**Kick-off: motorized vertical carousel for wire spools**

Home centres sell electrical wire by the metre. Their clerks now climb ladders for spools and lift reels by hand. We want a motor-driven carousel that stands at the end of a rack run and brings the wire to the clerk. We plan 60 machines a year.

**Load.** 1,600 kg of wire in all and 200 kg on any carrier. Staff will fill carriers in any order, and may put a carrier's whole load at one end and off its middle. Spools go up to 200 mm in diameter, reels up to 330 mm. Carriers stay level within 2 degrees.

**Use.** Any spool must reach 1.2 m above the floor within 45 s. The clerk pulls wire off with up to 200 N, and measures, cuts and coils wire of 2 to 12 mm at the machine. One person must be able to wheel an 80 kg reel up to it. Expect 150 picks a day for ten years.

**Site.** Indoors, dry and dusty, on a concrete floor that takes M16 anchors. Everything fixed to the machine stays within 3.0 m wide, 2.5 m deep and 4.7 m high. Empty mass is at most 1.5 t. The loaded machine takes a 1 kN sideways push at its top without lasting bend. Supply is 230 V single phase on a 20 A circuit; input is 1,900 W at most.

**Safety.** A trained clerk works at an open front. Stop functions have two channels, to ISO 13849-1.

**Cost.** Works cost is to stay under 16,000 dollars, with little money tied up in tooling.

**Who makes it.** We are a storage equipment maker with a general steel shop: welding, presses, machining, sheet and tube work, painting. Regular suppliers cover castings, forgings, plastics, rubber, gears, wire goods, electronics and standard drive parts.

## Design

**1. What the loads come to**

- 1,600 kg at 200 kg each means eight carriers.
- The worst imbalance is four neighbours full and four empty. Two of the four then hang at the full radius and two a little way into the turns, which counts as 3.69 carriers. With the 429 mm radius of decision 2, the torque is 3.69 x 200 x 9.81 x 0.429 = 3.1 kN m.
- A load in an end bay sits 620 mm from the middle, between chains at 1,008 mm. The nearer chain takes (1,008 + 620) / 2,016 = 81% of it.
- With all carriers full at one end, one head axle carries about 15 kN, including half the weight of carriers and chains.

**2. Fitting eight carriers under 4.7 m**

The carriers hang between two endless chains, 864 mm apart along the chain (34 pitches of 25.4). Sprockets of 106 teeth have a radius of 429 mm and put the runs 857 mm apart. The loop is 6.9 m long and the posts end at 4,267 mm. Ten carriers at this spacing would add 864 mm and break the height limit. Six would carry only 1,200 kg.

**3. No shaft through the head sprockets**

A carrier reaches 715 mm below its pivot, so at the top of the loop it sweeps through the sprockets' own axis. A shaft from side to side would be hit. Each of the four sprockets therefore turns on a fixed stub axle, and a torque tube above the loop joins the two sides.

- The axle is 60 mm S355. At the plate: 15 kN x 79 mm / 21,200 mm³ = 56 MPa.
- The tube is 88.9 x 6. With one side taking 81% of the torque, it twists by about 0.27 degrees between its end journals, which is 0.5 mm at the chain. A solid 50 mm bar would twist over four times as much and weigh more.
- A motor on each side would also avoid the shaft, but needs a second gearbox, brake and inverter, and a way to keep them in step. The cost aim rules it out.

**4. Drive**

The ratio is 133 x 24/16 x 60/15 = 798. At 1,750 rpm the heads turn at 2.2 rpm and the chain runs at 0.098 m/s. Half a lap takes 35 s.

| | Needed | Available |
|---|---|---|
| Gearbox output | 3,100 / 6 / 0.94 = 550 N m | 820 N m |
| Motor | 550 / 133 = 4.1 N m, plus gearbox loss | 8.2 N m, limited to 6.4 |
| Brake, at the motor | 3,100 / 798 = 3.9 N m | 16 N m |

A 0.75 kW motor gives 4.1 N m and leaves nothing for losses. The 1.5 kW size covers the gearbox's whole rating and still suits the supply. The inverter limits torque to what the gearbox may carry.

**5. Chains and hubs**

- The carrying chains are double-pitch C2080H, with half the joints of a single-pitch chain. The worst strand sees 738 kg x 9.81 x 0.81 = 5.9 kN plus about 1 kN of own weight. The chain breaks at 55.6 kN.
- The side chains run on 60-tooth wheels of 243 mm radius and see 2.5 kN m / 0.243 m = 10.3 kN.
- At the heads, bolts alone would slip between wheel and hub. Three 12 mm dowels take the torque, in holes reamed through both wheels and the hub together.
- Two sealed 6012 bearings carry each hub. At 15 kN they last about 7 million turns; ten years need about 0.7 million, at half a lap a pick.

**6. Keeping a badly loaded carrier upright**

Gravity alone isn't enough. With 200 kg on the rear seats of the top row, 124 mm behind the pivot, a free carrier would lean about 33 degrees. So the right end of each carrier has an arm with two cam followers, in tracks that copy the loop. One follower is 740 mm below the pivot; the other is 350 mm below and 110 mm behind it. Where one stands at dead centre or crosses a track, the other holds. The worst moment is 1,962 N x 0.124 m = 243 N m. Near the top and bottom of the loop the longer of the two followers' levers shrinks to 74 mm, which makes 3.3 kN. The followers are rated 14 kN.

A second set of tracks on the left would hold that end directly, but costs as much again. The carrier's top tube carries the twist across instead. Plastic rollers at both pivots run on straight rails and take the pull of the wire.

**7. Carriers for spools and reels**

- A 40 x 80 x 2.5 tube carries four folded uprights at 620 mm. With 200 kg in the middle bay it sees 981 N x 698 mm / 11,300 mm³ = 61 MPa. Light sections also keep the mass down.
- Spools turn on 16 mm C45 rods in notched plates. With 200 kg spread along one rod: 1,962 x 545 / 8 / 402 = 332 MPa, below the yield of drawn C45, about 500 MPa. The front rods turn with their spools, so a fatigue sum with real spool weights must still show whether 16 mm is enough. Concentrated at mid-span the stress would be double, so large reels get 22 mm bars: 1,962 x 555 / 4 / 1,045 = 260 MPa.
- The notches open up and to the rear, so a pulled wire draws the rod under a lip. Front notches also have latches.
- A carrier has at most two rows of spools, and none under reels. A third row would hold its own spools and those of the row that follows it to 165 mm, and a row under the reels would hold these to 300 mm. Doing without costs seven rods.

**8. A frame that doesn't lean sideways**

Two welded side frames of 110 x 80 tube stand on plates with four M16 floor anchors each. Two folded head beams, 230 mm deep, join their tops and are about six times as stiff as an 80 mm tie. Sharing a 1 kN push, each beam end sees 1 kN x 4.11 m / 4 = 1.03 kN m, or 37 MPa; DC01 yields at 140 or more. The posts see about as much, against 235.

**9. The open front**

The machine runs only while the clerk holds the direction switch. A light barrier crosses the opening diagonally. A bar under the guard header trips when anything carried upward lifts it by 10 mm. These and the stop button go through a two-channel relay to the inverter's safe torque off and the brake contactors. The direction switch closes three contacts each way: one for the inverter, and two for its own two-channel relay with automatic reset, in series with the first. With a single contact, one that sticks would keep the carriers moving after the clerk lets go.

Mesh closes the front above the header. A folded panel on each side closes the 300 mm gap between frame and partition, where a hand could otherwise reach the carriers.

**10. Wire station and dolly**

The meter (1 to 20 mm) and the lever cutter (14 mm slot) are bought; neither is worth developing for 60 machines. Guide eye, meter wheel and drum lie in one plane. The wire's end hooks into a 14 mm hole in the drum, as wide as the cutter's slot; 12 mm would leave the thickest wire no play. A two-wheeled dolly brings reels to the opening.

**11. Cables**

No cable goes onto a carrier. The enclosure sits behind the side cladding, with all glands underneath. The motor cable climbs the rear post in clips and follows the head beam. Sensor and mains cables cross on the guard header.

**Making 60 a year**

- *Plates and sheet:* laser and brake. Even the 2,160 spool holders a year don't need a blanking die, and outlines stay easy to change.
- *Frames, ties, carriers:* sawn tube and folded sheet, welded in jigs.
- *Sprockets:* laser-cut C45 with ground tooth sides. At 2 rpm hobbed, hardened teeth aren't worth their price.
- *Axles, hubs, bosses:* turned from bar, with no casting patterns to buy.
- *Bought:* gearmotor, chains, small sprockets, bearings, followers, mesh, switchgear.

**Assembly and service**

1. Raise and anchor the side frames; bolt in the ties.
2. Bolt on the axles. Ream and dowel each head's wheels and hub before its bearings go in; fit the hubs.
3. Drop in the torque tube, then the gearmotor; close the chains and tension them.
4. Fit and set the stabiliser tracks.
5. Push the pivot plates onto the chain pins and bolt the carriers between them, in opposite pairs.
6. Add enclosure, cladding, head beams, gap panels, partition, guard, controls and wire station.
7. Prove each brake alone, then the stops; run a lap each way.

M20 screws re-tension the side and carrying chains. The lower tracks and rear shoes are then reset to the followers.

**Check against the brief**

| Target | Verdict |
|---|---|
| 1,600 kg, 200 kg a carrier, any order | Met by calculation, if a rod's load is spread along it |
| Spools 200 mm, reels 330 mm | Met: 230 mm on every spool rod, 380 mm on every reel bar |
| Level within 2 degrees | About 1 degree of play, plus 0.7 of twist at the left end; to be tested |
| 1.2 m height within 45 s | Met, 35 s by the shorter way |
| 200 N wire pull | To be tested |
| Wire 2 to 12 mm | Met at meter, cutter and the drum's hole. Coiling the thickest wire is to be tested |
| 80 kg reel, one person | About 300 N at the handle to tip it; to be tested |
| 150 picks a day, ten years | Hub bearings met by calculation; fatigue of side chains and front rods not shown yet; wear of teeth, pivot bushes and followers to be tested |
| Dry, dusty room | Ball bearings are sealed; the open pivot bushes and the slotted enclosure are to be tested |
| 3.0 x 2.5 x 4.7 m | Met: 2.64 x 2.25 x 4.27 m, if the curtain moves the wire station forward by no more than 0.25 m |
| 1.5 t empty | 1,440 kg estimated with the dolly, but without the torque tube's brake, the heads' catches, the curtain with its side mesh, the finer front mesh and the dolly's winch. That leaves 60 kg for them; to be weighed with them |
| 1 kN push | Met by calculation |
| 230 V, 20 A, 1,900 W | 230 V and 20 A met: 1,900 / 230 = 8.3 A, or about 14 A at an inverter's usual power factor of 0.6; the coil of the torque tube's brake comes on top of 1,900 W, so the input is to be worked out with it |
| Two-channel stops | Met as far as the brake contactors for stop button, light barrier, trip bar and letting go of the direction switch. Not met at the brake itself: there is only one until the torque tube has its own. The performance level is to be calculated with both, then tested |
| Cost | Not costed; parts and hours must be priced against the 16,000 dollars before release. One motor, laser-cut parts and bought units serve it |

Weak spots: one beam can be reached past, so control stays hold-to-run. A light curtain must cover the whole opening down to the floor, and mesh must close both sides between curtain and frames, up to 2.7 m, as they are open above the header too. The front mesh begins at 2.0 m, within reach, and its 97 x 145 mm openings let an arm through to spools 0.16 m behind; up to 2.7 m it needs square openings of 30 mm at most (ISO 13857). The curtain's distance from the carriers is to be worked out from the stopping time; only about 0.08 m is free between spools and the coiler's spokes, which a hand at 2 m/s crosses in 0.04 s, so the station has to move forward. Among the chains, the side chains have the smallest margin: just over five to breaking at the worst load, and about three if the drive stalls at its limit with the load at one end. Their fatigue life must be calculated before release. Each head also needs a catch in case its side chain breaks, as no brake on the tube would hold it then. The brake sits at the motor, so nothing holds an unbalanced loop if the motor chain breaks. The torque tube needs its own spring-applied brake, also set by overspeed; it must hold 3,100 / 4 = 775 N m, and more to stop a moving loop. Its size is to be checked against the side chains' strength and the 170 mm between the tube's axis and the passing carriers. The dolly must be wheeled away before a run, and doesn't lift a reel to its carrier. It needs a hand winch that raises the reel to its cradles; reach and stability are to be worked out.

**Open points**

The model that follows doesn't have the light curtain with its side mesh, the finer front mesh, the torque tube's brake, the heads' catches or the dolly's winch yet. Release waits for all of them.

design.py (build123d, millimetres) builds the pieces and their assembly, and ends with product, the parts list, where each made piece names the folder of its shop programs. Its other words: bodies: what moves as one, the first standing still; joins: how the copies of a body hold; joints: a tree, each at 0 in the pose drawn; couples: gears, screws, belts and cables; followers: pushed along until they touch; cables: drawn only; order: each copy with the way it comes from, and how far; show: about six seconds of the product at work; stands: false if it is held, hung or bolted down; mounted: what a wall, door or bench holds; carries: the load of its use; yearly: how many are made in a year; spec: the ratings, loads, sizes and flows of such a product; drives: what moves each axis; tools: tool points with their payload; tolerances: datums, sizes and fits that matter, by piece. Part 1 of 5:

FILE: design.py
"""Motorized vertical carousel for wire spools: eight carriers hang between two endless chains."""

import math

from build123d import *


# The origin lies on the floor under the middle of the loop. Sizes in x are those of the right side.

# Chains: ANSI 80 (ISO 606 16A) in the drive; the carriers hang on double-pitch C2080H (ASME B29.100), which lies in every second tooth gap
PITCH, ROLLER_D, CHAIN_PIN_D, LINK_GRAMS = 25.4, 15.88, 7.92, 66
CHAIN_INNER_W, CHAIN_PLATE_T, CHAIN_PLATE_H, CHAIN_W = 15.88, 3.2, 24, 32.6
HEAVY_PLATE_T, HEAVY_W = 4, 36.6
SPIGOT_D, SPIGOT_L, SPIGOT_SHANK, SPIGOT_COLLAR, SPIGOT_FACE, BULGE_D = 15.96, 38.5, 20, 26, 19, 34  # the pin through both plates of a carrier's link
SPIGOT_GRIP, SPIGOT_FLOAT = CHAIN_INNER_W + 4 * HEAVY_PLATE_T + 0.4, 2.5  # its head stands SPIGOT_FLOAT off the posts, which guide the runs sideways
TOOTH_TIP, TAPER_L, TAPER_ANGLE = 4.8, 8, 14  # the teeth's height over the pitch circle, and the taper that leads the chain on

# The loop
MAIN_TEETH, CARRIERS, CARRIER_LINKS = 106, 8, 34
LOOP_LINKS = CARRIERS * CARRIER_LINKS
TURN_LINKS = MAIN_TEETH // 2
RUN_LINKS = LOOP_LINKS // 2 - TURN_LINKS
LOOP_R = PITCH / 2 / math.sin(math.pi / MAIN_TEETH)
RUN = RUN_LINKS * PITCH
CHAIN_X, RETURN_Z = 1008, 1305
HEAD_Z = RETURN_Z + RUN
FIRST_LINK = 15.5  # pitches from the foot of the front run to the carrier in the opening

# Side frames
HEIGHT = 4267  # 14 ft
POST_W, POST_D, POST_WALL = 110, 80, 2.5
FRAME_IN, FRAME_Y, BASE_T = 1032, 475, 10
FRAME_OUT, FRAME_X = FRAME_IN + POST_W, FRAME_IN + POST_W / 2
BAY = 2 * (FRAME_Y - POST_D)
FRONT_POST_D, FRONT_POST_T = 50, 2
FRONT_Y = -FRAME_Y - FRONT_POST_D
DEPTH, DEPTH_Y = FRAME_Y - FRONT_Y, -FRONT_POST_D / 2
ANCHORS = ((-32, -345), (32, -265), (32, 265), (-32, 345))  # for M16 floor anchors
RUNG_W, RUNG_H, RUNG_WALL, RUNG_DZ = 40, 80, 3, 150
RUNG_X, RUNG_ZS = FRAME_OUT - RUNG_W, [z + dz for z in (RETURN_Z, HEAD_Z) for dz in (-RUNG_DZ, RUNG_DZ)]
WALL_T, WALL_LEG, WALL_Z, WALL_SEAM, WALL_WINDOW = 1, 17, 60, 740, 560
LONG_BEND_R = 3  # inside radius of the long folds
RUNG_SLEEVE, POST_SLEEVE, HOLDER_SLEEVE, PARTITION_SLEEVE = (20, 3), (16, 2.5), (14, 2.5), (10, 1.5)  # where bolts cross a hollow: diameter, wall
MIDDLE_Z, MIDDLE_H, MIDDLE_T = 2000, 110, 12
TOP_Z, TOP_H, TOP_T = 3950, 100, 15
BOTTOM_WALL, LOWER_WALL = (WALL_Z, WALL_SEAM - 1), (WALL_SEAM + 1, MIDDLE_Z - MIDDLE_H / 2 - 1)
UPPER_WALL = (MIDDLE_Z + MIDDLE_H / 2 + 1, TOP_Z - TOP_H / 2 - 1)
DUCT_HOLE, DUCT_XS, DUCT_Y, DUCT_Z = 16, (-27, 0, 27), FRONT_Y + 21, 1290  # cable ways through the posts, behind the keypad

# Cross ties, and the two deep head beams that brace the frame across its width
TIE_W, TIE_H, TIE_WALL = 50, 80, 2.5
TIE_END_W, TIE_END_T, TIE_BOLTS = 136, 8, (96, 56)
TIE_YS = (185, 325)
TIE_L = 2 * (FRAME_IN - TIE_END_T)
HEAD_BEAM_H, HEAD_BEAM_LEG, HEAD_BEAM_T = 230, 45, 1.5

# Stub axles and hubs
AXLE_D, AXLE_X, AXLE_COLLAR = 60, 988, 72
AXLE_PLATE_W, AXLE_PLATE_T = 220, 15
AXLE_PLATE_X = RUNG_X - AXLE_PLATE_T
BEARING_OD, BEARING_W, BEARING_XS = 95, 18, (997, 1061)  # 6012
SHOULDER_X = BEARING_XS[1] + BEARING_W
SPACER_D, SPACER_L = 70, BEARING_XS[1] - BEARING_XS[0] - BEARING_W
WHEEL_T, DRIVE_X, HEAD_WINDOWS, WHEEL_WINDOWS = 12, 1066, (262, 220), (152, 100)
HUB_X, HUB_L, HUB_D, HUB_PILOT, HUB_BOLTS, HUB_PCD = 990, 94, 170, 120, 6, 148
DOWELS, DOWEL_D, DOWEL_L, DOWEL_ANGLE, SOCKET_HOLE = 3, 12, 70, 30, 28
DOWEL_PILOT = 11  # the dowel holes until sprocket, hub and drive wheel are bolted up and reamed as one
AXLE_BOLTS, TAKE_UP, TAKE_UP_SEAT = (156, 2 * RUNG_DZ), 50, 110
LUG_L, LUG_W, LUG_T, PAD_T, JACK_X, JACK_L = 74, 60, 20, 10, 1091, 150
HEAD_TAKE_UP, HEAD_PLATE_H, HEAD_LUG, HEAD_JACK_X, HEAD_JACK_L = 20, 400, 215, 1128, 70

# Drive; it stands over 3 m high, out of reach, and has no cover
WHEEL_TEETH, PINION_TEETH, SIDE_LINKS = 60, 15, 90
TUBE_TEETH, MOTOR_TEETH, MOTOR_LINKS = 24, 16, 42
GEAR_RATIO, MOTOR_RPM, GEARBOX_NM, OVERLOAD, CHAIN_EFFICIENCY = 133, 1750, 820, 1.2, 0.94
TOOTH_W, MOTOR_CHAIN_X = 14.6, 915
TUBE_D, TUBE_WALL, TUBE_X = 88.9, 6, 810
STUB_D, STUB_X, STUB_L, JOURNAL_D, PINION_BORE, OUTPUT_D = 80, 770, 370, 60, 50, 40
KEYS = {60: (18, 11, 7), 50: (14, 9, 5.5), 40: (12, 8, 5)}  # DIN 6885 by shaft: width, height, depth in the shaft
KEY_LS, SPROCKET_LS = {60: 100, 50: 70, 40: 70}, {60: 104, 50: 80, 40: 80}  # by shaft
SEAT_X = MOTOR_CHAIN_X + TOOTH_W / 2 - SPROCKET_LS[JOURNAL_D]
PINION_SEAT_X, GEAR_X = DRIVE_X - TOOTH_W / 2, MOTOR_CHAIN_X - TOOTH_W / 2
FLANGE_W, FLANGE_T, FLANGE_BOLTS, INSERT_D, INSERT_SCREW = 175, 20, 143, 75.6, 59  # UCF212
GEAR_AXIS_H, GEAR_L, GEAR_NOSE, GEAR_FOOT_T, GEAR_BOLTS = 130, 230, 20, 20, (150, 250)
MOTOR_D, MOTOR_L, BRAKE_L = 174, 220, 48
MOTOR_BOX_AT, MOTOR_BOX_W = (100, -GEAR_L - 90), 98
MOTOR_ENTRY = Plane((MOTOR_BOX_W / 2, *MOTOR_BOX_AT), z_dir=(1, 0, 0))
MOTOR_BASE_T = 10
MOTOR_BASE_Z = TOP_Z + TIE_H / 2
GEAR_Z = MOTOR_BASE_Z + MOTOR_BASE_T + GEAR_AXIS_H

# Carriers; drops are measured down from the pivot
UPRIGHT_PITCH, UPRIGHT_W, UPRIGHT_D, UPRIGHT_T, UPRIGHT_DROP = 620, 40, 80, 2.5, 695
UPRIGHT_XS, WEB_SIDES = [(k - 1.5) * UPRIGHT_PITCH for k in range(4)], (-1, 1, 1, 1)
CARRIER_X = UPRIGHT_XS[-1] + UPRIGHT_W / 2
BEAM_W, BEAM_H, BEAM_WALL, BEAM_HOLE, BEAM_HOLE_XS = 40, 80, 2.5, 9, (415, 885)
BOTTOM_W, BOTTOM_H = 40, 20
HOLE_PITCH, FIRST_HOLE, HOLES = 40, 100, 15
PIVOT_T, PIVOT_DROP, PIVOT_BOLTS = 8, 75, ((-24, -57), (0, -57), (24, -57))  # the bolted plate that carries a pivot boss
BOSS_D, BOSS_COLLAR, BOSS_BORE, PIVOT_BUSH_BORE, PIVOT_BUSH_L = 24.9, 32, 18, 16, 12
BOSS_ENDS = (-PIVOT_T / 2, CHAIN_X - SPIGOT_FACE - 0.5 - CARRIER_X - PIVOT_T)  # from the plate's outer face
SPIGOT_GROOVE = CHAIN_X - CARRIER_X - PIVOT_T - BOSS_ENDS[0] + 0.2  # from the chain's middle
GUIDE_D, GUIDE_W, GUIDE_X = 40, 14, 967
HOLDER_T, HOLDER_OFF, FRONT_SEAT, REAR_SEAT, SEAT_R = 5, 15, (-122, -25), (124, 2), 6.5
SEAT_ANGLE, SEAT_LIP, SEAT_WAY = 50, 20, 25  # each seat opens up and to the rear, so that the wire pulls its rod under the lip
LATCH_PIVOT, LATCH_L, LATCH_W, FINGER_W, FINGER_OFF = (-76, 30), 63, 18, 10, 12.5
HANGER_DROP, CRADLE_T, CRADLE_W, CRADLE_UP, REEL_BAR_D = 80, 15, 48, 26, 22
REEL_BAR_L = UPRIGHT_PITCH - UPRIGHT_W - 2 * HOLDER_T - 2
ROD_D, NECK_D, NECK_L, ROD_PLAY = 16, 12, 12, 3  # the end play lets any rod drop into any bay of a welded, coated carrier
ROD_L = UPRIGHT_PITCH - UPRIGHT_W - 2 * (HOLDER_OFF + HOLDER_T) - ROD_PLAY  # with its necks it passes straight between the uprights
CONE_D, CONE_BORE, CONE_HUB, CONE_SCREW, CONE_XS = 96, 16.5, 36, 10, (-505, -365)
CONE_BASE, CONE_NOSE, CONE_ANGLE = 65, 19, 30  # for spool bores of 22 to 60
FRONT, REAR, BOTH, NONE = (FRONT_SEAT,), (REAR_SEAT,), (FRONT_SEAT, REAR_SEAT), ()
# Each carrier's rows of holders, as drop: rods in the three bays; and the drop of its hangers
OUTFITS = [
    ({120: (FRONT, REAR, REAR), 440: (NONE, REAR, NONE)}, None),
    ({}, 160),
    ({}, 160),
    ({120: (FRONT, FRONT, FRONT), 440: (REAR, REAR, REAR)}, None),
    ({}, 200),
    ({}, 200),
    ({}, 280),
    ({160: (BOTH, BOTH, BOTH), 440: (REAR, BOTH, BOTH)}, None),
]
CARRIER_KG = 200  # on any of its rods: spools up to 230 across; reels up to 380

# Stabiliser: an arm on each carrier's right end has two cam followers, whose tracks copy the loop and so keep the carrier plumb all the way round.
# Where one follower stands at dead centre or crosses a track, the other holds. Places are the machine's (y, z)
FOOT_FOLLOWER, SIDE_FOLLOWER = (0, -740), (110, -350)  # from the pivot
FOLLOWER_STUD, FOLLOWER_SPACER, ARM_BOLTS = 18, (25, 3, 12), ((0, -540), (0, -580))  # KR40
TRACK_R = LOOP_R - 0.4  # on a sprocket the middle of a link lies 0.8 inside the pitch circle
RAIL_W, RAIL_T, RAIL_GAP, FLARE_ANGLE, INNER_FLARE, OUTER_FLARE = 65, 4, GUIDE_D + 2, 20, 190, 30
INNER_RAIL, OUTER_RAIL, FRONT_RAIL, REAR_RAIL, GUIDE_BAR = (1795, 2923), (830, 3200), (480, 3470), (960, 3060), (1060, 2925)  # from, to
TRACK_X, TRACK_T, TRACK_W, RIB_W = 968, 15, 20, 50
LEAN = 1  # degrees that the play of followers and chain leaves a carrier, at most
RIB_X = TRACK_X + TRACK_T
RIB_T = AXLE_X - RIB_X
INNER_R, OUTER_R = TRACK_R - (RAIL_GAP + TRACK_W) / 2, TRACK_R + (RAIL_GAP + TRACK_W) / 2
INNER_SPAN, OUTER_SPAN, SHORT_SPAN, SHOE_L = 134, 115, 97, 280
# Curved tracks: piece, follower, and the angle at which it starts. Shoes: front or rear, and height
UPPER_TRACKS = (("Inner track", FOOT_FOLLOWER, 2), ("Short outer track", FOOT_FOLLOWER, 31), ("Inner track", SIDE_FOLLOWER, 46), ("Outer track", SIDE_FOLLOWER, 65))
LOWER_TRACKS = (("Inner track", FOOT_FOLLOWER, 230), ("Outer track", FOOT_FOLLOWER, 245), ("Inner track", SIDE_FOLLOWER, 182), ("Outer track", SIDE_FOLLOWER, 180))
SHOE_ZS = (705, 1455, 2525, 3273)
UPPER_SHOES, LOWER_SHOES = [(-1, z) for z in SHOE_ZS[1:]] + [(1, z) for z in SHOE_ZS[1:3]], [(-1, SHOE_ZS[0])]
REAR_SHOE_L, REAR_SHOE_SPAN, REAR_SHOE_BOLTS = 330, 39, [(OUTER_R + 24, v) for v in (-50, -280)]
BLOCK_L, BLOCK_T, BLOCK_END, BLIND_DEPTH = 70, 20, 15, 17
UPPER_BLOCK, LOWER_BLOCKS = (-262, MIDDLE_Z), ((-435, 200), (435, 200), (-370, 800), (500, 560))

# Cladding and rear partition
BATTEN, CLAD_T, CLAD_PITCH, SEAM = 28, 1, 1219, 4
CLAD_X = FRAME_OUT + BATTEN + CLAD_T
CLAD_TOP_H = HEIGHT - 3 * CLAD_PITCH
CLAD_SCREW_IN, PILOT = 150, 3.3  # for 4.2 mm tapping screws
PARTITION_W, PARTITION_H, PARTITION_T, PARTITION_Z, PARTITION_RAIL_H = 2580, 1168, 1, 10, 56
PARTITION_BOLT_ZS = (450, 1155, 1205, 2205)

# Guard
HEADER_Y, HEADER_Z, HEADER_D, HEADER_H, HEADER_WALL, HEADER_X = -840, 1930, 80, 130, 2, 1139
HEADER_LOW, HEADER_TOP = HEADER_Z - HEADER_H / 2, HEADER_Z + HEADER_H / 2
ARM_W, FOOT_H, FOOT_T, FOOT_BOLTS = 50, 200, 6, (70, 166)
POST_SEAM = HEADER_Z + FOOT_H / 2  # the front posts are longer than the brake
ARM_L = FRONT_Y - FOOT_T - HEADER_Y - HEADER_D / 2
BAR, BAR_WALL, GUARD_X, GUARD_Y = 45, 1.5, 1110, -850
STAY_Z, GUARD_TOP = 4110, 4150
STAY_L = FRONT_Y - HEAD_BEAM_T - FOOT_T - GUARD_Y - BAR / 2
REAR_POST_Y = FRAME_Y + HEAD_BEAM_T + FOOT_T + STAY_L + BAR / 2
GAP_X, GAP_W, GAP_LEG, GAP_SCREW_ZS = GUARD_X - BAR / 2 + 1, REAR_POST_Y - BAR / 2 - FRAME_Y, 34, (200, 900, 1600, 2250)  # the panels between frames and partition
MESH_WIRE, MESH_PITCH, MESH_CELLS = 3, (100, 148), (11, 14)
TRIP_XS, TRIP_Z, TRIP_W, TRIP_H = (-812, 1098), 1762, 25, 75
TRIP_LUG_W, TRIP_LUG_LOW, TRIP_GUIDE_LEG = 56, -44, 38
TRIP_END_T, TRIP_LUG_T, TRIP_GAP, TRIP_SCREWS, TRIP_LIFT = 10, 4, 11, (3, 27), 45
TRIP_SENSOR, TRIP_SENSOR_IN, SENSING_GAP = 28, 22, 2  # each sensor loses the bar after 10 mm of lift
TRIP_L = TRIP_XS[1] - TRIP_XS[0] - 2 * TRIP_END_T
SHIELD_X, SHIELD_Y, SHIELD_W, SHIELD_H, SHIELD_T, SHIELD_BOLTS = -962, -868, 250, 210, 4, ((-72, -117), (72, -117))
BEAM_FROM, BEAM_TO, BEAM_Y = (-1141, 233), (1000, 1900), -778
EYE_BRACKET_W, EYE_BRACKET_T, EYE_BRACKET_OUT, PHOTO_EYE_L, PHOTO_EYE_NOSE = 36, 4, 22, 64, 20
JUNCTION, JUNCTION_Y, JUNCTION_SCREWS = (80, 90, 28), -630, 94  # the sensors' junction box

# Rack post
RACK_W, RACK_D, RACK_T, RACK_Y, RACK_PITCH = 80, 60, 2.5, -865, 50
RACK_H, RACK_ROW, RACK_BEND_R = 3658, 16, 5  # 12 ft high
RACK_IN = -FRAME_OUT + RACK_T
RACK_OUT, RACK_BOLT_Y = RACK_IN - RACK_W, RACK_Y + 36
BRACE_W, BRACE_H, BRACE_L, BRACE_ZS = 25, 40, 440, (273, 1290, 2590, 3600)
DIAGONAL_L, DIAGONAL_ANGLE, DIAGONAL_ZS = 690, 55, (360, 1410, 2700)
TAG_W, TAG_H, TAG_T, TAG_Z, TAG_SCREWS = 130, 216, 2, 1638, 160
TAG_STRIP_W, TAG_STRIP, TAG_SCREW_ZS = 90, (985, TAG_Z - TAG_H / 2 - 1), (1030, 1480, TAG_Z - TAG_SCREWS / 2, TAG_Z + TAG_SCREWS / 2)
SWITCH_BOX, SWITCH_BOX_Y, SWITCH_BOX_Z, SWITCH_BOX_BOLTS = (230, 275, 100), -905, 2088, 200
# Its cable entries, in its own frame: the supply, and their two cables to the enclosure
SWITCH_ENTRIES = [Plane((0, SWITCH_BOX[1] / 2, -50), z_dir=(0, 1, 0)), Plane((-15, -SWITCH_BOX[1] / 2, -72), z_dir=(0, -1, 0)),
                  *[Plane((SWITCH_BOX[0] / 2, HEADER_TOP + 6.5 - SWITCH_BOX_Z, z), z_dir=(1, 0, 0)) for z in (-30, -60)]]
FOOT_HOLE_X, FOOT_HOLE_Z, SENSOR_L = RACK_IN - RACK_W / 2 - RACK_ROW, 110, 50

# Wire station: the wire runs through the eye, round the meter's wheel and on to the drum, all in one plane, clear of the loads
STATION_T, STATION_Y, STATION_TIE_H, STATION_BOLT_ZS = 10, -900, 70, (1050, 1330)
METER_X, METER_Y, METER_Z, METER_T, COUNTER_AT, COUNTER_H, COUNTER_T = -500, -1195, 1365, 38, (-56, -25), 66, 30
COUNTER_SCREWS = [(COUNTER_AT[0], COUNTER_AT[1] + v) for v in (-16, 26)]
COUNTER_KNOB = Plane((COUNTER_AT[0], COUNTER_AT[1] - COUNTER_H / 2, METER_T + COUNTER_T / 2), z_dir=(0, -1, 0))
METER_WHEEL_AT, METER_WHEEL_D, PRESSER_D, PRESSER_WAY = 44, 72, 28, 20
PRESSER_AT = METER_WHEEL_AT - (METER_WHEEL_D + PRESSER_D) / 2 - 0.2
CUTTER_Y, CUTTER_Z, CUTTER_SLOT_AT, CUTTER_SLOT, CUTTER_SWING, UNIT_BOLTS = -1030, 1150, (24, -9), 14, 40, 36
COILER_X, COILER_Z, COILER_CANT = -470, 1120, 7.5
BUSH_BORE, BUSH_OD, BUSH_L, BUSH_FLANGE, SPINDLE_PLUG = 20, 26, 20, 3, 19.9
COILER_ARM_D, COILER_ARM_WALL, SPINDLE_COLLAR = 30, 3, COILER_X - BUSH_FLANGE - 0.2 - METER_X
COILER_ARM_L = (METER_X - RACK_IN - 2 * STATION_T) / math.cos(math.radians(COILER_CANT))
COILER_Y = STATION_Y - COILER_ARM_L * math.sin(math.radians(COILER_CANT))
COILER_HUB_D, COILER_HUB_L = 40, 96
SPINDLE_GROOVE = COILER_HUB_L + 2 * BUSH_FLANGE + 0.4
COILER_DISC_D, COILER_DISC_T, COILER_DISC_IN, DRUM_D, DRUM_WALL, DRUM_L = 140, 5, 8, 120, 2, 52
SPOKES, SPOKE_D, SPOKE_R, SPOKE_L = 6, 12, 40, 190
COLLAR_D, COLLAR_WALL, COLLAR_L, COLLAR_SCREW = 55, 6, 24, 15
COLLAR_AT = COILER_DISC_IN + DRUM_L + 2 * COILER_DISC_T
EYE_Y, EYE_Z, EYE_WIRE, EYE_R, EYE_STEM, EYE_ANGLE = -1046, 1460, 12, 30, 215, 285
SLEEVE_D, SLEEVE_BORE, SLEEVE_L, SLEEVE_Z, SLEEVE_SCREW, KNOB_STUD = 25, 12.5, 100, 1560, 30, 25
EYE_X = METER_X + SLEEVE_D / 2

# Control station; places are (right, up) from its middle
PANEL_Z, PANEL_W, PANEL_H, PANEL_T, PILLAR_L, FACE_T = 1374, 96, 356, 1.5, 35, 2
PANEL_D = PANEL_T + PILLAR_L
BUTTON_HOLE, STOP_AT, SELECTOR_AT, RESET_AT = 22.5, (-21, 76), (21, 76), (0, -147)  # IEC 60947-5-1 D22
PILLAR_U = 38
BUTTON_FACE, KEYPAD_FACE, RESET_FACE = (4, 178, (14, 166)), (-115, 3, (-7, -105)), (-178, -116, (-147,))  # from, to, pillars
PILLARS = [(u, v) for face in (BUTTON_FACE, KEYPAD_FACE, RESET_FACE) for v in face[2] for u in (-PILLAR_U, PILLAR_U)]
BOARD_V, BOARD_W, BOARD_H, BOARD_T, BOARD_SCREWS, BOARD_GAP = -56, 66, 106, 1.6, (56, 96), 8
KEY_PITCH, KEY_W, KEYS_V = 14, 10, -44
PLUG_V, PLUG_W = -84, PANEL_D + FACE_T - BOARD_GAP - BOARD_T
PANEL_WINDOWS = [(STOP_AT[1], 76, 48), (BOARD_V, 76, 80), (RESET_AT[1], 40, 44)]  # height on the station, width, height; the keypad's is a hand hole
COVER_FACE, COVER_WINDOW = (179, 231, (205,)), (205, 56, 36)
COVER_SCREWS = [(u, COVER_WINDOW[0]) for u in (-PILLAR_U, PILLAR_U)]
ENTRY_ZS = (2056, 2104)  # where the guard's cables enter the right post
HEADER_TIE_XS = (-750, -250, 250, 750)  # cable ties

# Electrical enclosure in the right frame
BOX_Z, BOX_W, BOX_H, BOX_D, BOX_T, BOX_LIP = 720, 440, 520, 115, 1.5, 22
STRAP_H, STRAP_T, BOX_BOLTS, LID_SCREWS = 40, 6, (380, 460), (462, 400)
BOX_X = 1046
GLAND_YS, RESISTOR_GLAND, MOTOR_GLAND, GLAND_H = (-150, -100, -53), -195, 185, 47  # all in its underside
DIN_V, DIN_L, DIN_SCREWS = -110, 380, 360
INVERTER_AT, INVERTER_W, INVERTER_H, INVERTER_SCREWS = (30, 110), 130, 170, (110, 190)
CLIP_H, CLIP_SCREW, GLAND_IN = 7, 14, 10  # a cable's height in its clip, the clip's screw beside it, and the depth of a gland's tapped hole
RISER_ZS, HEAD_CLIP_XS, HEAD_CLIP_Z = range(700, 4200, 570), (700, 950), 4180  # the motor cable climbs the rear post and follows the head beam
EARTH_AT, LID_EARTH_AT, EARTH_ANGLES, RING_T, RING_L = (0, -BOX_BOLTS[1] / 2), (-160, 60), (180, 120), 0.8, 22
RESISTOR_Z, RESISTOR_L, RESISTOR_SCREWS = 1750, 300, 316  # the braking resistor sits on the front post, in the open bay
# Devices on the rail: width, height, depth; and their places along it
TERMINALS, BREAKER, CONTACTOR, SAFETY_RELAY, SUPPLY, RECTIFIER = (93, 70, 70), (36, 85, 70), (45, 77, 86), (23, 99, 98), (40, 90, 98), (18, 80, 60)
TERMINALS_U, BREAKER_U, CONTACTOR_US, SAFETY_RELAY_U, SUPPLY_U, RECTIFIER_U, HOLD_RELAY_U = -125, GLAND_YS[2], (-8, 42), 77, 109.5, 139.5, 163

# Reel dolly
DOLLY_X, DOLLY_Y, DOLLY_WHEEL_D, DOLLY_WHEEL_W, DOLLY_HUB, DOLLY_RIM = -480, -945, 200, 45, 58, 140
DOLLY_W, DOLLY_ARM_T, DOLLY_AXLE_D = 384, 8, 20
DOLLY_WAY, DOLLY_AWAY = (12 / 13, -5 / 13, 0), 1200
DOLLY_SEAT, DOLLY_SEAT_ANGLE = (440, 120), 60  # a notch that keeps a reel bar as the dolly is tipped back
DOLLY_WHEEL_X = DOLLY_W / 2 + DOLLY_ARM_T + 0.5
DOLLY_AXLE_L = 2 * (DOLLY_WHEEL_X + DOLLY_HUB + 7.5)
CROSS, CROSS_WALL, CROSS_AT = 50, 3, (45, 5)
HANDLE, HANDLE_WALL, HANDLE_L, HANDLE_LEAN, GRIP_DOWN, GRIP_BAR_D, GRIP_BAR_L = 40, 2, 1115, 14.5, 28, 20, 250
SIDE_ARM, SIDE_ARM_L, SIDE_ARM_UP = 30, 310, 235

LOW, HIGH = (Align.CENTER, Align.CENTER, Align.MIN), (Align.CENTER, Align.CENTER, Align.MAX)


# ---------------------------------------------------------------- chain geometry


def pitch_radius(teeth):
    return PITCH / 2 / math.sin(math.pi / teeth)


def centre_distance(teeth_1, teeth_2, links):
    """Distance between two sprockets at which a chain of so many links is taut."""
    distance = links * PITCH / 2
    for _ in range(20):
        slant = math.asin((pitch_radius(teeth_1) - pitch_radius(teeth_2)) / distance)
        wrapped = teeth_1 * (0.5 + slant / math.pi) + teeth_2 * (0.5 - slant / math.pi)
        distance = (links - wrapped) * PITCH / 2 / math.cos(slant)
    return distance


def chain_pins(teeth_1, teeth_2, links, gap_angle):
    """A chain's pins round a sprocket at the origin, which has a tooth gap at gap_angle, and a second one on +X."""
    r1, r2, distance = pitch_radius(teeth_1), pitch_radius(teeth_2), centre_distance(teeth_1, teeth_2, links)
    slant = math.degrees(math.asin((r1 - r2) / distance))
    run, wrap = distance * math.cos(math.radians(slant)) / PITCH, teeth_2 * (0.5 - slant / 180)
    first = round((90 - slant - gap_angle) * teeth_1 / 360, 6) % 1
    pins = []
    for s in (first + k for k in range(links)):
        if s < run:
            pins.append(Vector(s * PITCH, r1).rotate(Axis.Z, -slant))
        elif s < run + wrap:
            pins.append(Vector(distance, 0) + Vector(0, r2).rotate(Axis.Z, -slant - (s - run) * 360 / teeth_2))
        elif s < 2 * run + wrap:
            pins.append(Vector((2 * run + wrap - s) * PITCH, -r1).rotate(Axis.Z, slant))
        else:
            pins.append(Vector(0, -r1).rotate(Axis.Z, slant - (s - 2 * run - wrap) * 360 / teeth_1))
    return pins


def second_gap(teeth_1, teeth_2, links, gap_angle):
    """Angle of a tooth gap of that chain's second sprocket."""
    pin = max(chain_pins(teeth_1, teeth_2, links, gap_angle), key=lambda p: p.X)
    return math.degrees(math.atan2(pin.Y, pin.X - centre_distance(teeth_1, teeth_2, links)))


def on_loop(link):
    """A place on the loop, in pitches from the foot of the front run: y, z, the chain's angle, and the height of its sprocket (None on a run)."""
    half, s = divmod(link % LOOP_LINKS, LOOP_LINKS / 2)
    rise = min(s, RUN_LINKS) * PITCH
    angle = 180 * half + max(s - RUN_LINKS, 0) * 360 / MAIN_TEETH
    centre = HEAD_Z - rise if half else RETURN_Z + rise
    return -LOOP_R * math.cos(math.radians(angle)), centre + LOOP_R * math.sin(math.radians(angle)), angle, centre if s > RUN_LINKS else None


def pivot_on_loop(link):
    """The middle of a double-pitch link: y, z."""
    return tuple((a + b) / 2 for a, b in zip(on_loop(link - 1)[:2], on_loop(link + 1)[:2]))


PIVOTS = [pivot_on_loop(FIRST_LINK + k * CARRIER_LINKS) for k in range(CARRIERS)]
HUB_PHASE = 180 / MAIN_TEETH  # a roller seat stands so far above the front of the return sprocket, and below that of the head
MAIN_CHAIN = (MAIN_TEETH, MAIN_TEETH, LOOP_LINKS, 90 - HUB_PHASE)
SIDE_CHAIN = (WHEEL_TEETH, PINION_TEETH, SIDE_LINKS, 90 + HUB_PHASE)
TUBE_Z = HEAD_Z + centre_distance(*SIDE_CHAIN[:3])
TUBE_ANGLE = 90 + second_gap(*SIDE_CHAIN)
MOTOR_SLOPE = math.degrees(math.asin((GEAR_Z - TUBE_Z) / centre_distance(TUBE_TEETH, MOTOR_TEETH, MOTOR_LINKS)))
MOTOR_CHAIN = (TUBE_TEETH, MOTOR_TEETH, MOTOR_LINKS, TUBE_ANGLE - MOTOR_SLOPE)
GEAR_Y = (GEAR_Z - TUBE_Z) / math.tan(math.radians(MOTOR_SLOPE))
OUTPUT_ANGLE = MOTOR_SLOPE + second_gap(*MOTOR_CHAIN)
RATIO = GEAR_RATIO * TUBE_TEETH / MOTOR_TEETH * WHEEL_TEETH / PINION_TEETH


# ---------------------------------------------------------------- stock shapes


def grid(across, up):
    return [(u * across / 2, v * up / 2) for u in (-1, 1) for v in (-1, 1)]


def box_tube(w, h, wall, length):
    with BuildPart() as tube:
        with BuildSketch():
            RectangleRounded(w, h, 2 * wall)
            RectangleRounded(w - 2 * wall, h - 2 * wall, wall, mode=Mode.SUBTRACT)
        extrude(amount=length)
    return tube.part


def round_stock(d, length, bore=0):
    with BuildPart() as stock:
        Cylinder(d / 2, length, align=LOW)
        if bore:
            Hole(bore / 2)
    return stock.part


def round_tube(d, wall, length):
    return round_stock(d, length, d - 2 * wall)


def turned(outline):
    """A body of revolution about Z from (diameter, z) corners."""
    with BuildPart() as body:
        with BuildSketch(Plane.XZ):
            Polygon(*[(d / 2, z) for d, z in outline], align=None)
        revolve(axis=Axis.Z)
    return body.part


def channel_section(web, leg, t, radius=None):
    """A folded U with its back on the X axis and its legs toward +Y; the inside radius is one thickness, unless given."""
    radius = radius or t
    with BuildSketch() as section:
        with Locations((0, leg)):
            RectangleRounded(web, 2 * leg, radius + t)
            RectangleRounded(web - 2 * t, 2 * (leg - t), radius, mode=Mode.SUBTRACT)
            Rectangle(web, leg, align=(Align.CENTER, Align.MIN), mode=Mode.SUBTRACT)
    return section.sketch


def angle_section(a, b, t):
    """A folded L with its heel at the origin and its legs along +X and +Y."""
    with BuildSketch() as section:
        with Locations((a, 0)):
            add(channel_section(2 * a, b, t))
            Rectangle(a, b, align=Align.MIN, mode=Mode.SUBTRACT)
    return section.sketch


def blind_m10():
    """A blind tapped hole from z = 0 toward +Z, with its tapping drill."""
    return turned([(0, 0), (10, 0), (10, BLIND_DEPTH), (8.5, BLIND_DEPTH), (8.5, BLIND_DEPTH + 3.5), (0, BLIND_DEPTH + 6)])


def pan(w, h, deep, t, radius=None):
    """A tray with four flanges and relieved corners, its floor on z = 0."""
    relief = (radius or t) + 2 * t
    with BuildPart() as tray:
        extrude(Plane.XZ * channel_section(w, deep, t, radius), amount=h / 2 - relief, both=True)
        extrude(Plane.YZ * channel_section(h, deep, t, radius), amount=w / 2 - relief, both=True)
    return tray.part


def sprocket_outline(teeth):
    """Roller seats and flanks to ISO 606, with a seat on +X. Every second gap of a main sprocket is widened to clear the chain's spigot pins."""
    r, step, gaps = pitch_radius(teeth), 360 / teeth, []
    kinds = [(0.51 * ROLLER_D, 65 - 45 / teeth)] + [(SPIGOT_SHANK / 2 + 1.2, 84)] * (teeth == MAIN_TEETH)  # radius, half angle
    for k, (seat, half) in enumerate(kinds + kinds[:1]):
        flank = Vector(r, 0) + Vector(-seat, 0).rotate(Axis.Z, -half)
        tip = flank + Vector(1, 1 / math.tan(math.radians(half))) * (r + TOOTH_TIP - flank.X)
        gaps.append([p.rotate(Axis.Z, k * step) for p in (Vector(tip.X, -tip.Y), Vector(flank.X, -flank.Y), Vector(r - seat, 0), flank, tip)])
    with BuildLine() as pattern:
        for (a, b, root, c, d), following in zip(gaps, gaps[1:]):
            Line(a, b)
            ThreePointArc(b, root, c)
            Polyline(c, d, following[0])
    with BuildSketch() as outline:
        make_face([edge.rotate(Axis.Z, k * step) for k in range(0, teeth, len(kinds)) for edge in pattern.edges()])
    return outline.sketch


# ---------------------------------------------------------------- side frames and ties


def make_base_plate():
    with BuildPart() as plate:
        Box(POST_W, DEPTH, BASE_T, align=LOW)
        with Locations(*[(x, y - DEPTH_Y) for x, y in ANCHORS]):
            Hole(9)
    return plate.part


def make_frame_post():
    with BuildPart() as post:
        add(box_tube(POST_W, POST_D, POST_WALL, HEIGHT - BASE_T))
        with BuildSketch(Plane.XZ):
            with Locations(*[(x, DUCT_Z - BASE_T) for x in DUCT_XS]):
                Circle(DUCT_HOLE / 2)
            with Locations((0, STAY_Z - BASE_T)), Locations(*grid(*FOOT_BOLTS)):
                Circle(POST_SLEEVE[0] / 2)
        extrude(amount=POST_D, both=True, mode=Mode.SUBTRACT)
        with BuildSketch(Plane.XZ):
            with Locations(*[(0, z - BASE_T) for z in RISER_ZS]):
                Circle(2)
            with Locations((0, RESISTOR_Z - BASE_T)), GridLocations(0, RESISTOR_SCREWS, 1, 2):
                Circle(2)
        extrude(amount=POST_D, mode=Mode.SUBTRACT)
        with BuildSketch(Plane.XZ), Locations(*[(s * (GUARD_X - FRAME_X), z - BASE_T) for s in (-1, 1) for z in GAP_SCREW_ZS]):
            Circle(2)  # for the gap panels; on both halves, so that one post fits either side
        extrude(amount=-POST_D, mode=Mode.SUBTRACT)
    return post.part


def front_channel(low, high, *foot_zs):
    with BuildPart() as post:
        extrude(channel_section(POST_W, FRONT_POST_D + 0.9, FRONT_POST_T, LONG_BEND_R), amount=high - low)  # the legs reach the frame post's round corners
        with BuildSketch(Plane.XZ), Locations(*[(0, z - low) for z in foot_zs]), Locations(*grid(*FOOT_BOLTS)):
            Circle(5.5)
        extrude(amount=-FRONT_POST_T, mode=Mode.SUBTRACT)
    return post.part


def make_front_post():
    return front_channel(BASE_T, POST_SEAM, HEADER_Z, COILER_Z)


def make_upper_front_post():
    with BuildPart() as post:
        add(front_channel(POST_SEAM, HEIGHT, STAY_Z))
        with BuildSketch(Plane.YZ), Locations(*[(DUCT_Y - FRONT_Y, z - POST_SEAM) for z in ENTRY_ZS]):
            Circle(DUCT_HOLE / 2)
        extrude(amount=-POST_W, mode=Mode.SUBTRACT)
    return post.part


def make_control_post():
    with BuildPart() as post:
        add(front_channel(BASE_T, POST_SEAM, HEADER_Z))
        with BuildSketch(Plane.XZ):
            with Locations((0, PANEL_Z - BASE_T)):
                with Locations(*PILLARS, *COVER_SCREWS):
                    Circle(2.7)
                for v, w, h in (*PANEL_WINDOWS, COVER_WINDOW):
                    with Locations((0, v)):
                        RectangleRounded(w, h, 4)
        extrude(amount=-FRONT_POST_T, mode=Mode.SUBTRACT)
    return post.part


def make_frame_rung():
    with BuildPart() as rung:
        add(box_tube(RUNG_W, RUNG_H, RUNG_WALL, BAY))
        with BuildSketch(Plane.YZ), Locations((0, BAY / 2)), GridLocations(0, AXLE_BOLTS[0], 1, 2):
            Circle(RUNG_SLEEVE[0] / 2)
        extrude(amount=RUNG_W, both=True, mode=Mode.SUBTRACT)
    return rung.part


def make_rung_sleeve():
    return round_tube(*RUNG_SLEEVE, RUNG_W)


def make_post_sleeve():
    return round_tube(*POST_SLEEVE, POST_D)


def inner_wall(low, high, axle_z=None):
    with BuildPart() as wall:
        extrude(channel_section(BAY, WALL_LEG, WALL_T, LONG_BEND_R), amount=high - low)
        if axle_z:
            with BuildSketch(Plane.XZ), Locations((0, axle_z - low)):
                Circle(WALL_WINDOW / 2)  # behind the sprocket
            extrude(amount=-WALL_T, mode=Mode.SUBTRACT)
    return wall.part


def make_bottom_wall():
    return inner_wall(*BOTTOM_WALL)


def make_lower_wall():
    return inner_wall(*LOWER_WALL, RETURN_Z)


def make_upper_wall():
    return inner_wall(*UPPER_WALL, HEAD_Z)


def make_middle_plate():
    with BuildPart() as plate:
        Box(BAY, MIDDLE_H, MIDDLE_T, align=LOW)
        with Locations(*grid(*TIE_BOLTS)):
            Hole(6)
    return plate.part


def make_top_plate():
    axis = TUBE_Z - TOP_Z
    with BuildPart() as plate:
        with BuildSketch():
            Rectangle(BAY, TOP_H)
            RectangleRounded(FLANGE_W + 25, axis + 100, 12, align=(Align.CENTER, Align.MIN))
            with Locations((0, axis + 100)):
                SlotCenterToCenter(200, JOURNAL_D + 16, rotation=90, mode=Mode.SUBTRACT)  # the torque tube drops in here
        extrude(amount=TOP_T)
        with Locations((0, axis)), Locations(*grid(FLANGE_BOLTS, FLANGE_BOLTS)):
            Hole(8)
        with Locations(*[(s * y, 0) for y in TIE_YS for s in (-1, 1)]), Locations(*grid(*TIE_BOLTS)):
            Hole(6)
    return plate.part


def make_cross_tie():
    return box_tube(TIE_W, TIE_H, TIE_WALL, TIE_L)


def make_tie_end():
    with BuildPart() as plate:
        with BuildSketch():
            RectangleRounded(TIE_END_W, TOP_H, 6)
        extrude(amount=TIE_END_T)
        with Locations((0, 0), *grid(*TIE_BOLTS)):  # the middle one vents the tie
            Hole(6.75)
    return plate.part


def make_head_beam():
    with BuildPart() as beam:
        extrude(Plane.YZ * channel_section(HEAD_BEAM_H, HEAD_BEAM_LEG, HEAD_BEAM_T, LONG_BEND_R), amount=FRAME_OUT, both=True)
        with GridLocations(2 * FRAME_X, 0, 2, 1), Locations(*grid(*FOOT_BOLTS)):
            Hole(5.5)
        with Locations(*[(-x, HEAD_CLIP_Z - STAY_Z) for x in HEAD_CLIP_XS]):
            Hole(PILOT / 2)
    return beam.part


def make_motor_base():
    with BuildPart() as plate:
        with BuildSketch():
            RectangleRounded(GEAR_L - 2 * GEAR_NOSE, GEAR_BOLTS[1] + 70, 8)
            with Locations(*grid(*GEAR_BOLTS)):
                SlotCenterToCenter(14, 13.5, rotation=90, mode=Mode.SUBTRACT)  # to tension the motor chain
        extrude(amount=MOTOR_BASE_T)
    return plate.part


# ---------------------------------------------------------------- guide rails and stabiliser tracks


def flared_rail(low, high, flare_l):
    """A flat bar along Y whose running face lies on x = 0, with both ends flared toward +X."""
    flare, lean = Vector(0, flare_l).rotate(Axis.Z, -FLARE_ANGLE), RAIL_T * math.tan(math.radians(FLARE_ANGLE / 2))
    knee, inner_knee = Vector(0, (high - low) / 2), Vector(RAIL_T, (high - low) / 2 - lean)
    with BuildPart() as rail:
        with BuildSketch() as section:
            Polygon((0, 0), (RAIL_T, 0), inner_knee, knee + flare + Vector(RAIL_T, 0).rotate(Axis.Z, -FLARE_ANGLE), knee + flare, knee, align=None)
            fillet(section.vertices().sort_by_distance(knee)[0], 2 * RAIL_T)
            fillet(section.vertices().sort_by_distance(inner_knee)[0], RAIL_T)
            mirror(about=Plane.XZ)
        extrude(amount=RAIL_W / 2, both=True)
    return rail.part


def make_inner_guide_rail():
    return flared_rail(*INNER_RAIL, INNER_FLARE)


def make_outer_guide_rail():
    return flared_rail(*OUTER_RAIL, OUTER_FLARE)


def make_front_guide_rail():
    with BuildPart() as rail:
        Box(RAIL_T, FRONT_RAIL[1] - FRONT_RAIL[0], RAIL_W, align=(Align.MIN, Align.CENTER, Align.CENTER))
    return rail.part


def make_rear_guide_rail():
    """The side follower runs behind it, while the pivot's roller and the foot follower run in front of the outer rail."""
    with BuildPart() as rail:
        extrude(angle_section(RAIL_W, SIDE_FOLLOWER[0] - RAIL_GAP - 2 * RAIL_T, RAIL_T), amount=REAR_RAIL[1] - REAR_RAIL[0])
    return rail.part


def curved_track(radius, span):
    """Its round ends lead the followers in."""
    with BuildPart() as track:
        with BuildSketch():
            with BuildLine(mode=Mode.PRIVATE):
                middle = CenterArc((0, 0), radius, 0, span)
            SlotArc(middle, TRACK_W)
        extrude(amount=TRACK_T)
    return track.part


def make_inner_track():
    return curved_track(INNER_R, INNER_SPAN)


def make_outer_track():
    return curved_track(OUTER_R, OUTER_SPAN)


def make_short_outer_track():
    return curved_track(OUTER_R, SHORT_SPAN)


def straight_track(length):
    with BuildPart() as track:
        with BuildSketch():
            SlotCenterToCenter(length, TRACK_W, rotation=90)
        extrude(amount=TRACK_T)
    return track.part


def make_guide_shoe():
    return straight_track(SHOE_L)


def make_guide_bar():
    return straight_track(GUIDE_BAR[1] - GUIDE_BAR[0])


def make_rear_shoe():
    with BuildPart() as shoe:
        with BuildSketch():
            with BuildLine(mode=Mode.PRIVATE) as middle:
                Line((OUTER_R, -REAR_SHOE_L), (OUTER_R, 0))
                CenterArc((0, 0), OUTER_R, 0, REAR_SHOE_SPAN)
            SlotArc(middle.wire(), TRACK_W)
            with Locations(*REAR_SHOE_BOLTS):
                RectangleRounded(44, TAKE_UP + 44, 6)
                SlotCenterToCenter(TAKE_UP, 11, rotation=90, mode=Mode.SUBTRACT)
        extrude(amount=TRACK_T / 2, both=True)
    return shoe.part


def track_frame(ribs, slots):
    """A lattice behind the tracks. ribs: runs of corners; slots: place and travel, as the tracks are set with their axle."""
    with BuildPart() as frame:
        with BuildSketch():
            for corners in ribs:
                for start, end in zip(corners, corners[1:]):
                    SlotCenterPoint((Vector(start) + Vector(end)) / 2, end, RIB_W)
            for spot, travel in slots:
                with Locations(spot):
                    SlotCenterToCenter(travel, RIB_W, rotation=90)
                    SlotCenterToCenter(travel, 11, rotation=90, mode=Mode.SUBTRACT)
        extrude(amount=RIB_T)
    return frame.part


def make_upper_track_frame():
    """It hangs on the head axle's end, and stays inside the path of the pivot bosses."""
    edge, spine, (_, low, middle, high) = 382, UPPER_BLOCK[0], SHOE_ZS
    ribs = [((spine, 1100), (spine, 3335)), ((-edge, low), (edge, low)), ((0, low), (0, RETURN_Z)), ((-edge, middle), (edge, middle), (edge, 2710)),
            ((-edge, high), (0, HEAD_Z), (375, 3345)), ((0, 3070), (0, 3505)), ((270, 2965), (270, 3490)), ((-345, 3090), (spine, 3090))]
    with BuildPart() as frame:
        add(track_frame(ribs, [(UPPER_BLOCK, HEAD_TAKE_UP), ((0, RETURN_Z), HEAD_TAKE_UP + TAKE_UP)]))
        with Locations((0, HEAD_Z)):
            Hole(5.15)
    return frame.part


def make_lower_track_frame():
    front_foot, rear_foot, (front, _), (rear, middle) = LOWER_BLOCKS
    ribs = [(front_foot, rear_foot), ((0, 110), (0, middle)), ((front, front_foot[1]), (front, 900), (-290, 900)), ((rear, middle), (front, middle), (-195, 700))]
    return track_frame(ribs, [(spot, TAKE_UP) for spot in LOWER_BLOCKS])


def make_guide_block():
    with BuildPart() as block:
        Box(BLOCK_L, BLOCK_T, FRAME_IN - AXLE_X, align=LOW)
        with Locations((BLOCK_L / 2 - BLOCK_END, 0)):
            add(blind_m10(), mode=Mode.SUBTRACT)
    return block.part


def make_shoe_bracket():
    """Drawn in the machine's x and y. It reaches from the back of the post round the rear guide rail."""
    bolt, inside, back = SIDE_FOLLOWER[0] + REAR_SHOE_BOLTS[0][0], SIDE_FOLLOWER[0] + TRACK_R - RAIL_GAP / 2 + 5, FRAME_IN + 5
    with BuildPart() as bracket:
        with BuildSketch() as outline:
            Polygon((back, FRAME_Y), (FRAME_X, FRAME_Y), (FRAME_X, FRAME_Y + 15), (RIB_X + 32, bolt + BLOCK_END), (RIB_X, bolt + BLOCK_END), (RIB_X, bolt - 30), (back, inside), align=None)
            fillet(outline.vertices().filter_by_position(Axis.Y, FRAME_Y + 1, 2 * FRAME_Y), 3)
        extrude(amount=BLOCK_T / 2, both=True)
        with Locations(Pos(RIB_X, bolt) * Rot(0, 90, 0)):
            add(blind_m10(), mode=Mode.SUBTRACT)
    return bracket.part


# ---------------------------------------------------------------- axles, hubs and sprockets


def make_head_plate():
    with BuildPart() as plate:
        with BuildSketch():
            with Locations((0, HEAD_LUG - HEAD_PLATE_H / 2)):
                RectangleRounded(AXLE_PLATE_W, HEAD_PLATE_H, 10)
            with Locations(*grid(*AXLE_BOLTS)):
                SlotCenterToCenter(HEAD_TAKE_UP, 13.5, rotation=90, mode=Mode.SUBTRACT)  # to tension the side chain
        extrude(amount=AXLE_PLATE_T)
        Hole(AXLE_D / 2 + 0.15)
        with Locations((0, -HUB_PCD / 2)):
            Hole(SOCKET_HOLE / 2)  # a socket reaches each screw of the drive wheel here
    return plate.part


def make_jack_pad():
    with BuildPart() as pad:
        Box(RUNG_W, LUG_W, PAD_T, align=LOW)
    return pad.part


def make_take_up_plate():
    with BuildPart() as plate:
        with BuildSketch():
            RectangleRounded(AXLE_PLATE_W, 2 * (RUNG_DZ + TAKE_UP), 10)
            with Locations((0, TAKE_UP_SEAT)):
                RectangleRounded(LUG_W + 16, 2 * RUNG_DZ, 10, align=(Align.CENTER, Align.MIN), mode=Mode.SUBTRACT)
            with Locations(*grid(*AXLE_BOLTS)):
                SlotCenterToCenter(TAKE_UP, 13.5, rotation=90, mode=Mode.SUBTRACT)
        extrude(amount=AXLE_PLATE_T)
        Hole(AXLE_D / 2 + 0.15)
    return plate.part


def make_take_up_lug():
    with BuildPart() as lug:
        with BuildSketch(), Locations((FRAME_OUT - JACK_X - LUG_L / 2, 0)):
            RectangleRounded(LUG_L, LUG_W, 4)
        extrude(amount=LUG_T)
        Hole(10)
    return lug.part

def make_stub_axle():
    shoulder, plate = SHOULDER_X - AXLE_X, AXLE_PLATE_X - AXLE_X
    end = plate + AXLE_PLATE_T + 10
    with BuildPart() as axle:
        add(turned([(0, 0), (AXLE_D - 2, 0), (AXLE_D, 1), (AXLE_D, shoulder), (AXLE_COLLAR, shoulder), (AXLE_COLLAR, plate), (AXLE_D, plate), (AXLE_D, end - 1), (AXLE_D - 2, end), (0, end)]))
        with Locations((0, 0, BEARING_XS[0] - AXLE_X - 2.15)):
            add(round_stock(AXLE_COLLAR, 2.15, 57), mode=Mode.SUBTRACT)  # groove for DIN 471 60 x 2
        add(blind_m10(), mode=Mode.SUBTRACT)
    return axle.part


def make_sprocket_hub():
    first, second, shoulder = CHAIN_X + WHEEL_T / 2 - HUB_X, DRIVE_X - WHEEL_T / 2 - HUB_X, SHOULDER_X - HUB_X
    pilot, seat = HUB_PILOT - 0.3, BEARING_OD - 0.02  # N7
    with BuildPart() as hub:
        add(turned([(seat, 1), (seat + 2, 0), (pilot - 2, 0), (pilot, 1), (pilot, first), (HUB_D, first), (HUB_D, second), (pilot, second),
                    (pilot, HUB_L - 1), (pilot - 2, HUB_L), (BEARING_OD - 8, HUB_L), (BEARING_OD - 8, shoulder), (seat, shoulder)]))
        with Locations((0, 0, BEARING_XS[0] - HUB_X)):
            Cylinder(98.5 / 2, 3.15, align=HIGH, mode=Mode.SUBTRACT)  # groove for DIN 472 95 x 3
        with PolarLocations(HUB_PCD / 2, HUB_BOLTS):
            Hole(5)
        with PolarLocations(HUB_PCD / 2, DOWELS, DOWEL_ANGLE):
            Hole(DOWEL_D / 2)  # in the return hubs they stay empty pilot holes, and are drawn alike
    return hub.part


def make_bearing_spacer():
    return round_stock(SPACER_D, SPACER_L, AXLE_D + 0.2)


def sprocket_blank(teeth, windows=None):
    """windows: radius of their circle, and their diameter. The wheels that have them carry the drive's torque, on dowels."""
    with BuildPart() as sprocket:
        extrude(sprocket_outline(teeth), amount=WHEEL_T / 2, both=True)
        Hole(HUB_PILOT / 2)
        with PolarLocations(HUB_PCD / 2, HUB_BOLTS):
            Hole(5.5)
        if windows:
            with PolarLocations(windows[0], HUB_BOLTS, 30):
                Hole(windows[1] / 2)
            with PolarLocations(HUB_PCD / 2, DOWELS, DOWEL_ANGLE):
                Hole(DOWEL_D / 2)
    return sprocket.part


def tooth_taper(teeth):
    """A circle just outside the tips: its radius, and half the width that the tapered sides have there."""
    return pitch_radius(teeth) + TOOTH_TIP + 1, WHEEL_T / 2 - (TAPER_L + 1) * math.tan(math.radians(TAPER_ANGLE))


def plate_sprocket(teeth, windows=None):
    r, half = tooth_taper(teeth)
    rim = [(2 * r, half), (2 * (r - TAPER_L - 1), WHEEL_T / 2), (0, WHEEL_T / 2)]
    with BuildPart() as sprocket:
        add(sprocket_blank(teeth, windows))
        add(turned([(d, -z) for d, z in reversed(rim)] + rim), mode=Mode.INTERSECT)
    return sprocket.part


def make_return_sprocket():
    return plate_sprocket(MAIN_TEETH)


def make_head_sprocket():
    return plate_sprocket(MAIN_TEETH, HEAD_WINDOWS)


def make_drive_wheel():
    return plate_sprocket(WHEEL_TEETH, WHEEL_WINDOWS)


def make_torque_tube():
    return round_tube(TUBE_D, TUBE_WALL, 2 * TUBE_X)


def make_tube_stub():
    plug, tube_end, seat, step = TUBE_D - 2 * TUBE_WALL - 0.3, TUBE_X - STUB_X, SEAT_X - STUB_X, PINION_SEAT_X - STUB_X
    with BuildPart() as stub:
        add(turned([(0, 0), (plug - 2, 0), (plug, 1), (plug, tube_end), (STUB_D, tube_end), (STUB_D, seat), (JOURNAL_D, seat), (JOURNAL_D, step - 1), (JOURNAL_D - 2, step),
                    (PINION_BORE, step), (PINION_BORE, STUB_L - 1), (PINION_BORE - 2, STUB_L), (0, STUB_L)]))
        for d, start in ((JOURNAL_D, seat), (PINION_BORE, step)):
            width, height, depth = KEYS[d]
            with BuildSketch(Plane.YZ.offset(d / 2 - depth)), Locations((0, start + SPROCKET_LS[d] / 2)):
                SlotOverall(KEY_LS[d], width, rotation=90)
            extrude(amount=height, mode=Mode.SUBTRACT)
    return stub.part


# ---------------------------------------------------------------- carriers


def make_carrier_beam():
    with BuildPart() as beam:
        add(box_tube(BEAM_W, BEAM_H, BEAM_WALL, 2 * CARRIER_X))
        with BuildSketch(Plane.YZ), Locations(*[(0, CARRIER_X + x) for x in BEAM_HOLE_XS]):
            Circle(BEAM_HOLE / 2)
        extrude(amount=BEAM_W, mode=Mode.SUBTRACT)
    return beam.part


def make_carrier_upright():
    with BuildPart() as upright:
        extrude(Plane.XY.offset(-UPRIGHT_DROP) * channel_section(UPRIGHT_D, UPRIGHT_W, UPRIGHT_T), amount=UPRIGHT_DROP + BEAM_H / 2)
        with BuildSketch(Plane.XZ):
            with Locations((0, -BEAM_H / 2)):
                RectangleRounded(BEAM_W + 0.2, 2 * BEAM_H, 3, align=(Align.CENTER, Align.MIN))
            with Locations(*PIVOT_BOLTS, *[(0, -FIRST_HOLE - k * HOLE_PITCH) for k in range(HOLES)]):
                Circle(4.5)
        extrude(amount=-UPRIGHT_T, mode=Mode.SUBTRACT)
        with BuildSketch(Plane.YZ):
            with Locations(*[(UPRIGHT_W / 2 + 2, -FIRST_HOLE - k * HOLE_PITCH) for k in range(HOLES)]):
                Rectangle(6, 18)
        extrude(amount=UPRIGHT_D, both=True, mode=Mode.SUBTRACT)
    return upright.part


def make_carrier_bottom_rail():
    return box_tube(BOTTOM_W, BOTTOM_H, BAR_WALL, 2 * CARRIER_X)


def pivot_plate(corners, bolts, followers=()):
    with BuildPart() as plate:
        with BuildSketch() as outline:
            Polygon((UPRIGHT_D / 2, BEAM_H / 2), (-UPRIGHT_D / 2, BEAM_H / 2), (-UPRIGHT_D / 2, -PIVOT_DROP), *corners, align=None)
            fillet(outline.vertices(), 5)
        extrude(amount=PIVOT_T)
        Hole(BOSS_D / 2 + 0.15)
        with Locations(*bolts):
            Hole(4)
        for follower in followers:
            with Locations(follower):
                Hole(FOLLOWER_STUD / 2 + 0.1)
    return plate.part


def make_pivot_plate():
    return pivot_plate([(UPRIGHT_D / 2, -PIVOT_DROP)], PIVOT_BOLTS)


def make_stabiliser_arm():
    """The right pivot plate. Its spine runs behind the heads of the holders' bolts, so that the carrier slides in from the front."""
    front, back, boss = 12, 60, 22
    (_, foot), (reach, side), over, under = FOOT_FOLLOWER, SIDE_FOLLOWER, ARM_BOLTS[0][1] + 16, ARM_BOLTS[1][1] - 16
    corners = [(front, -PIVOT_DROP), (front, over), (-14, over), (-14, under), (front, under), (front, foot + 60), (-boss, foot + boss), (-boss, foot - boss), (boss, foot - boss),
               (back, foot + 40), (back, side - 90), (reach + boss, side - boss), (reach + boss, side + boss), (back, side + 90), (back, -PIVOT_DROP)]
    return pivot_plate(corners, PIVOT_BOLTS + ARM_BOLTS, (FOOT_FOLLOWER, SIDE_FOLLOWER))


def make_pivot_boss():
    """Its two bushes hold the spigot pin square, so the carrier takes the overhang's moment and the chain a load in its own plane."""
    (back, end), collar = BOSS_ENDS, GUIDE_X - 0.2 - CARRIER_X - PIVOT_T
    with BuildPart() as boss:
        add(turned([(BOSS_BORE, back + 0.5), (BOSS_BORE + 1, back), (BOSS_D - 2, back), (BOSS_D, back + 1), (BOSS_D, 0), (BOSS_COLLAR, 0), (BOSS_COLLAR, collar),
                    (BOSS_D, collar), (BOSS_D, end - 0.5), (BOSS_D - 1, end), (BOSS_BORE + 1, end), (BOSS_BORE, end - 0.5)]))
        with Locations((0, 0, collar + GUIDE_W + 0.4)):
            add(round_stock(BOSS_COLLAR, 1.3, 23.9), mode=Mode.SUBTRACT)  # groove for DIN 471 25 x 1.2
    return boss.part


def make_follower_spacer():
    return round_tube(*FOLLOWER_SPACER)


def make_guide_roller():
    with BuildPart() as roller:
        Cylinder(GUIDE_D / 2, GUIDE_W, align=LOW)
        chamfer(roller.edges().filter_by(GeomType.CIRCLE), 1)
        Hole(BOSS_D / 2 + 0.15)
    return roller.part
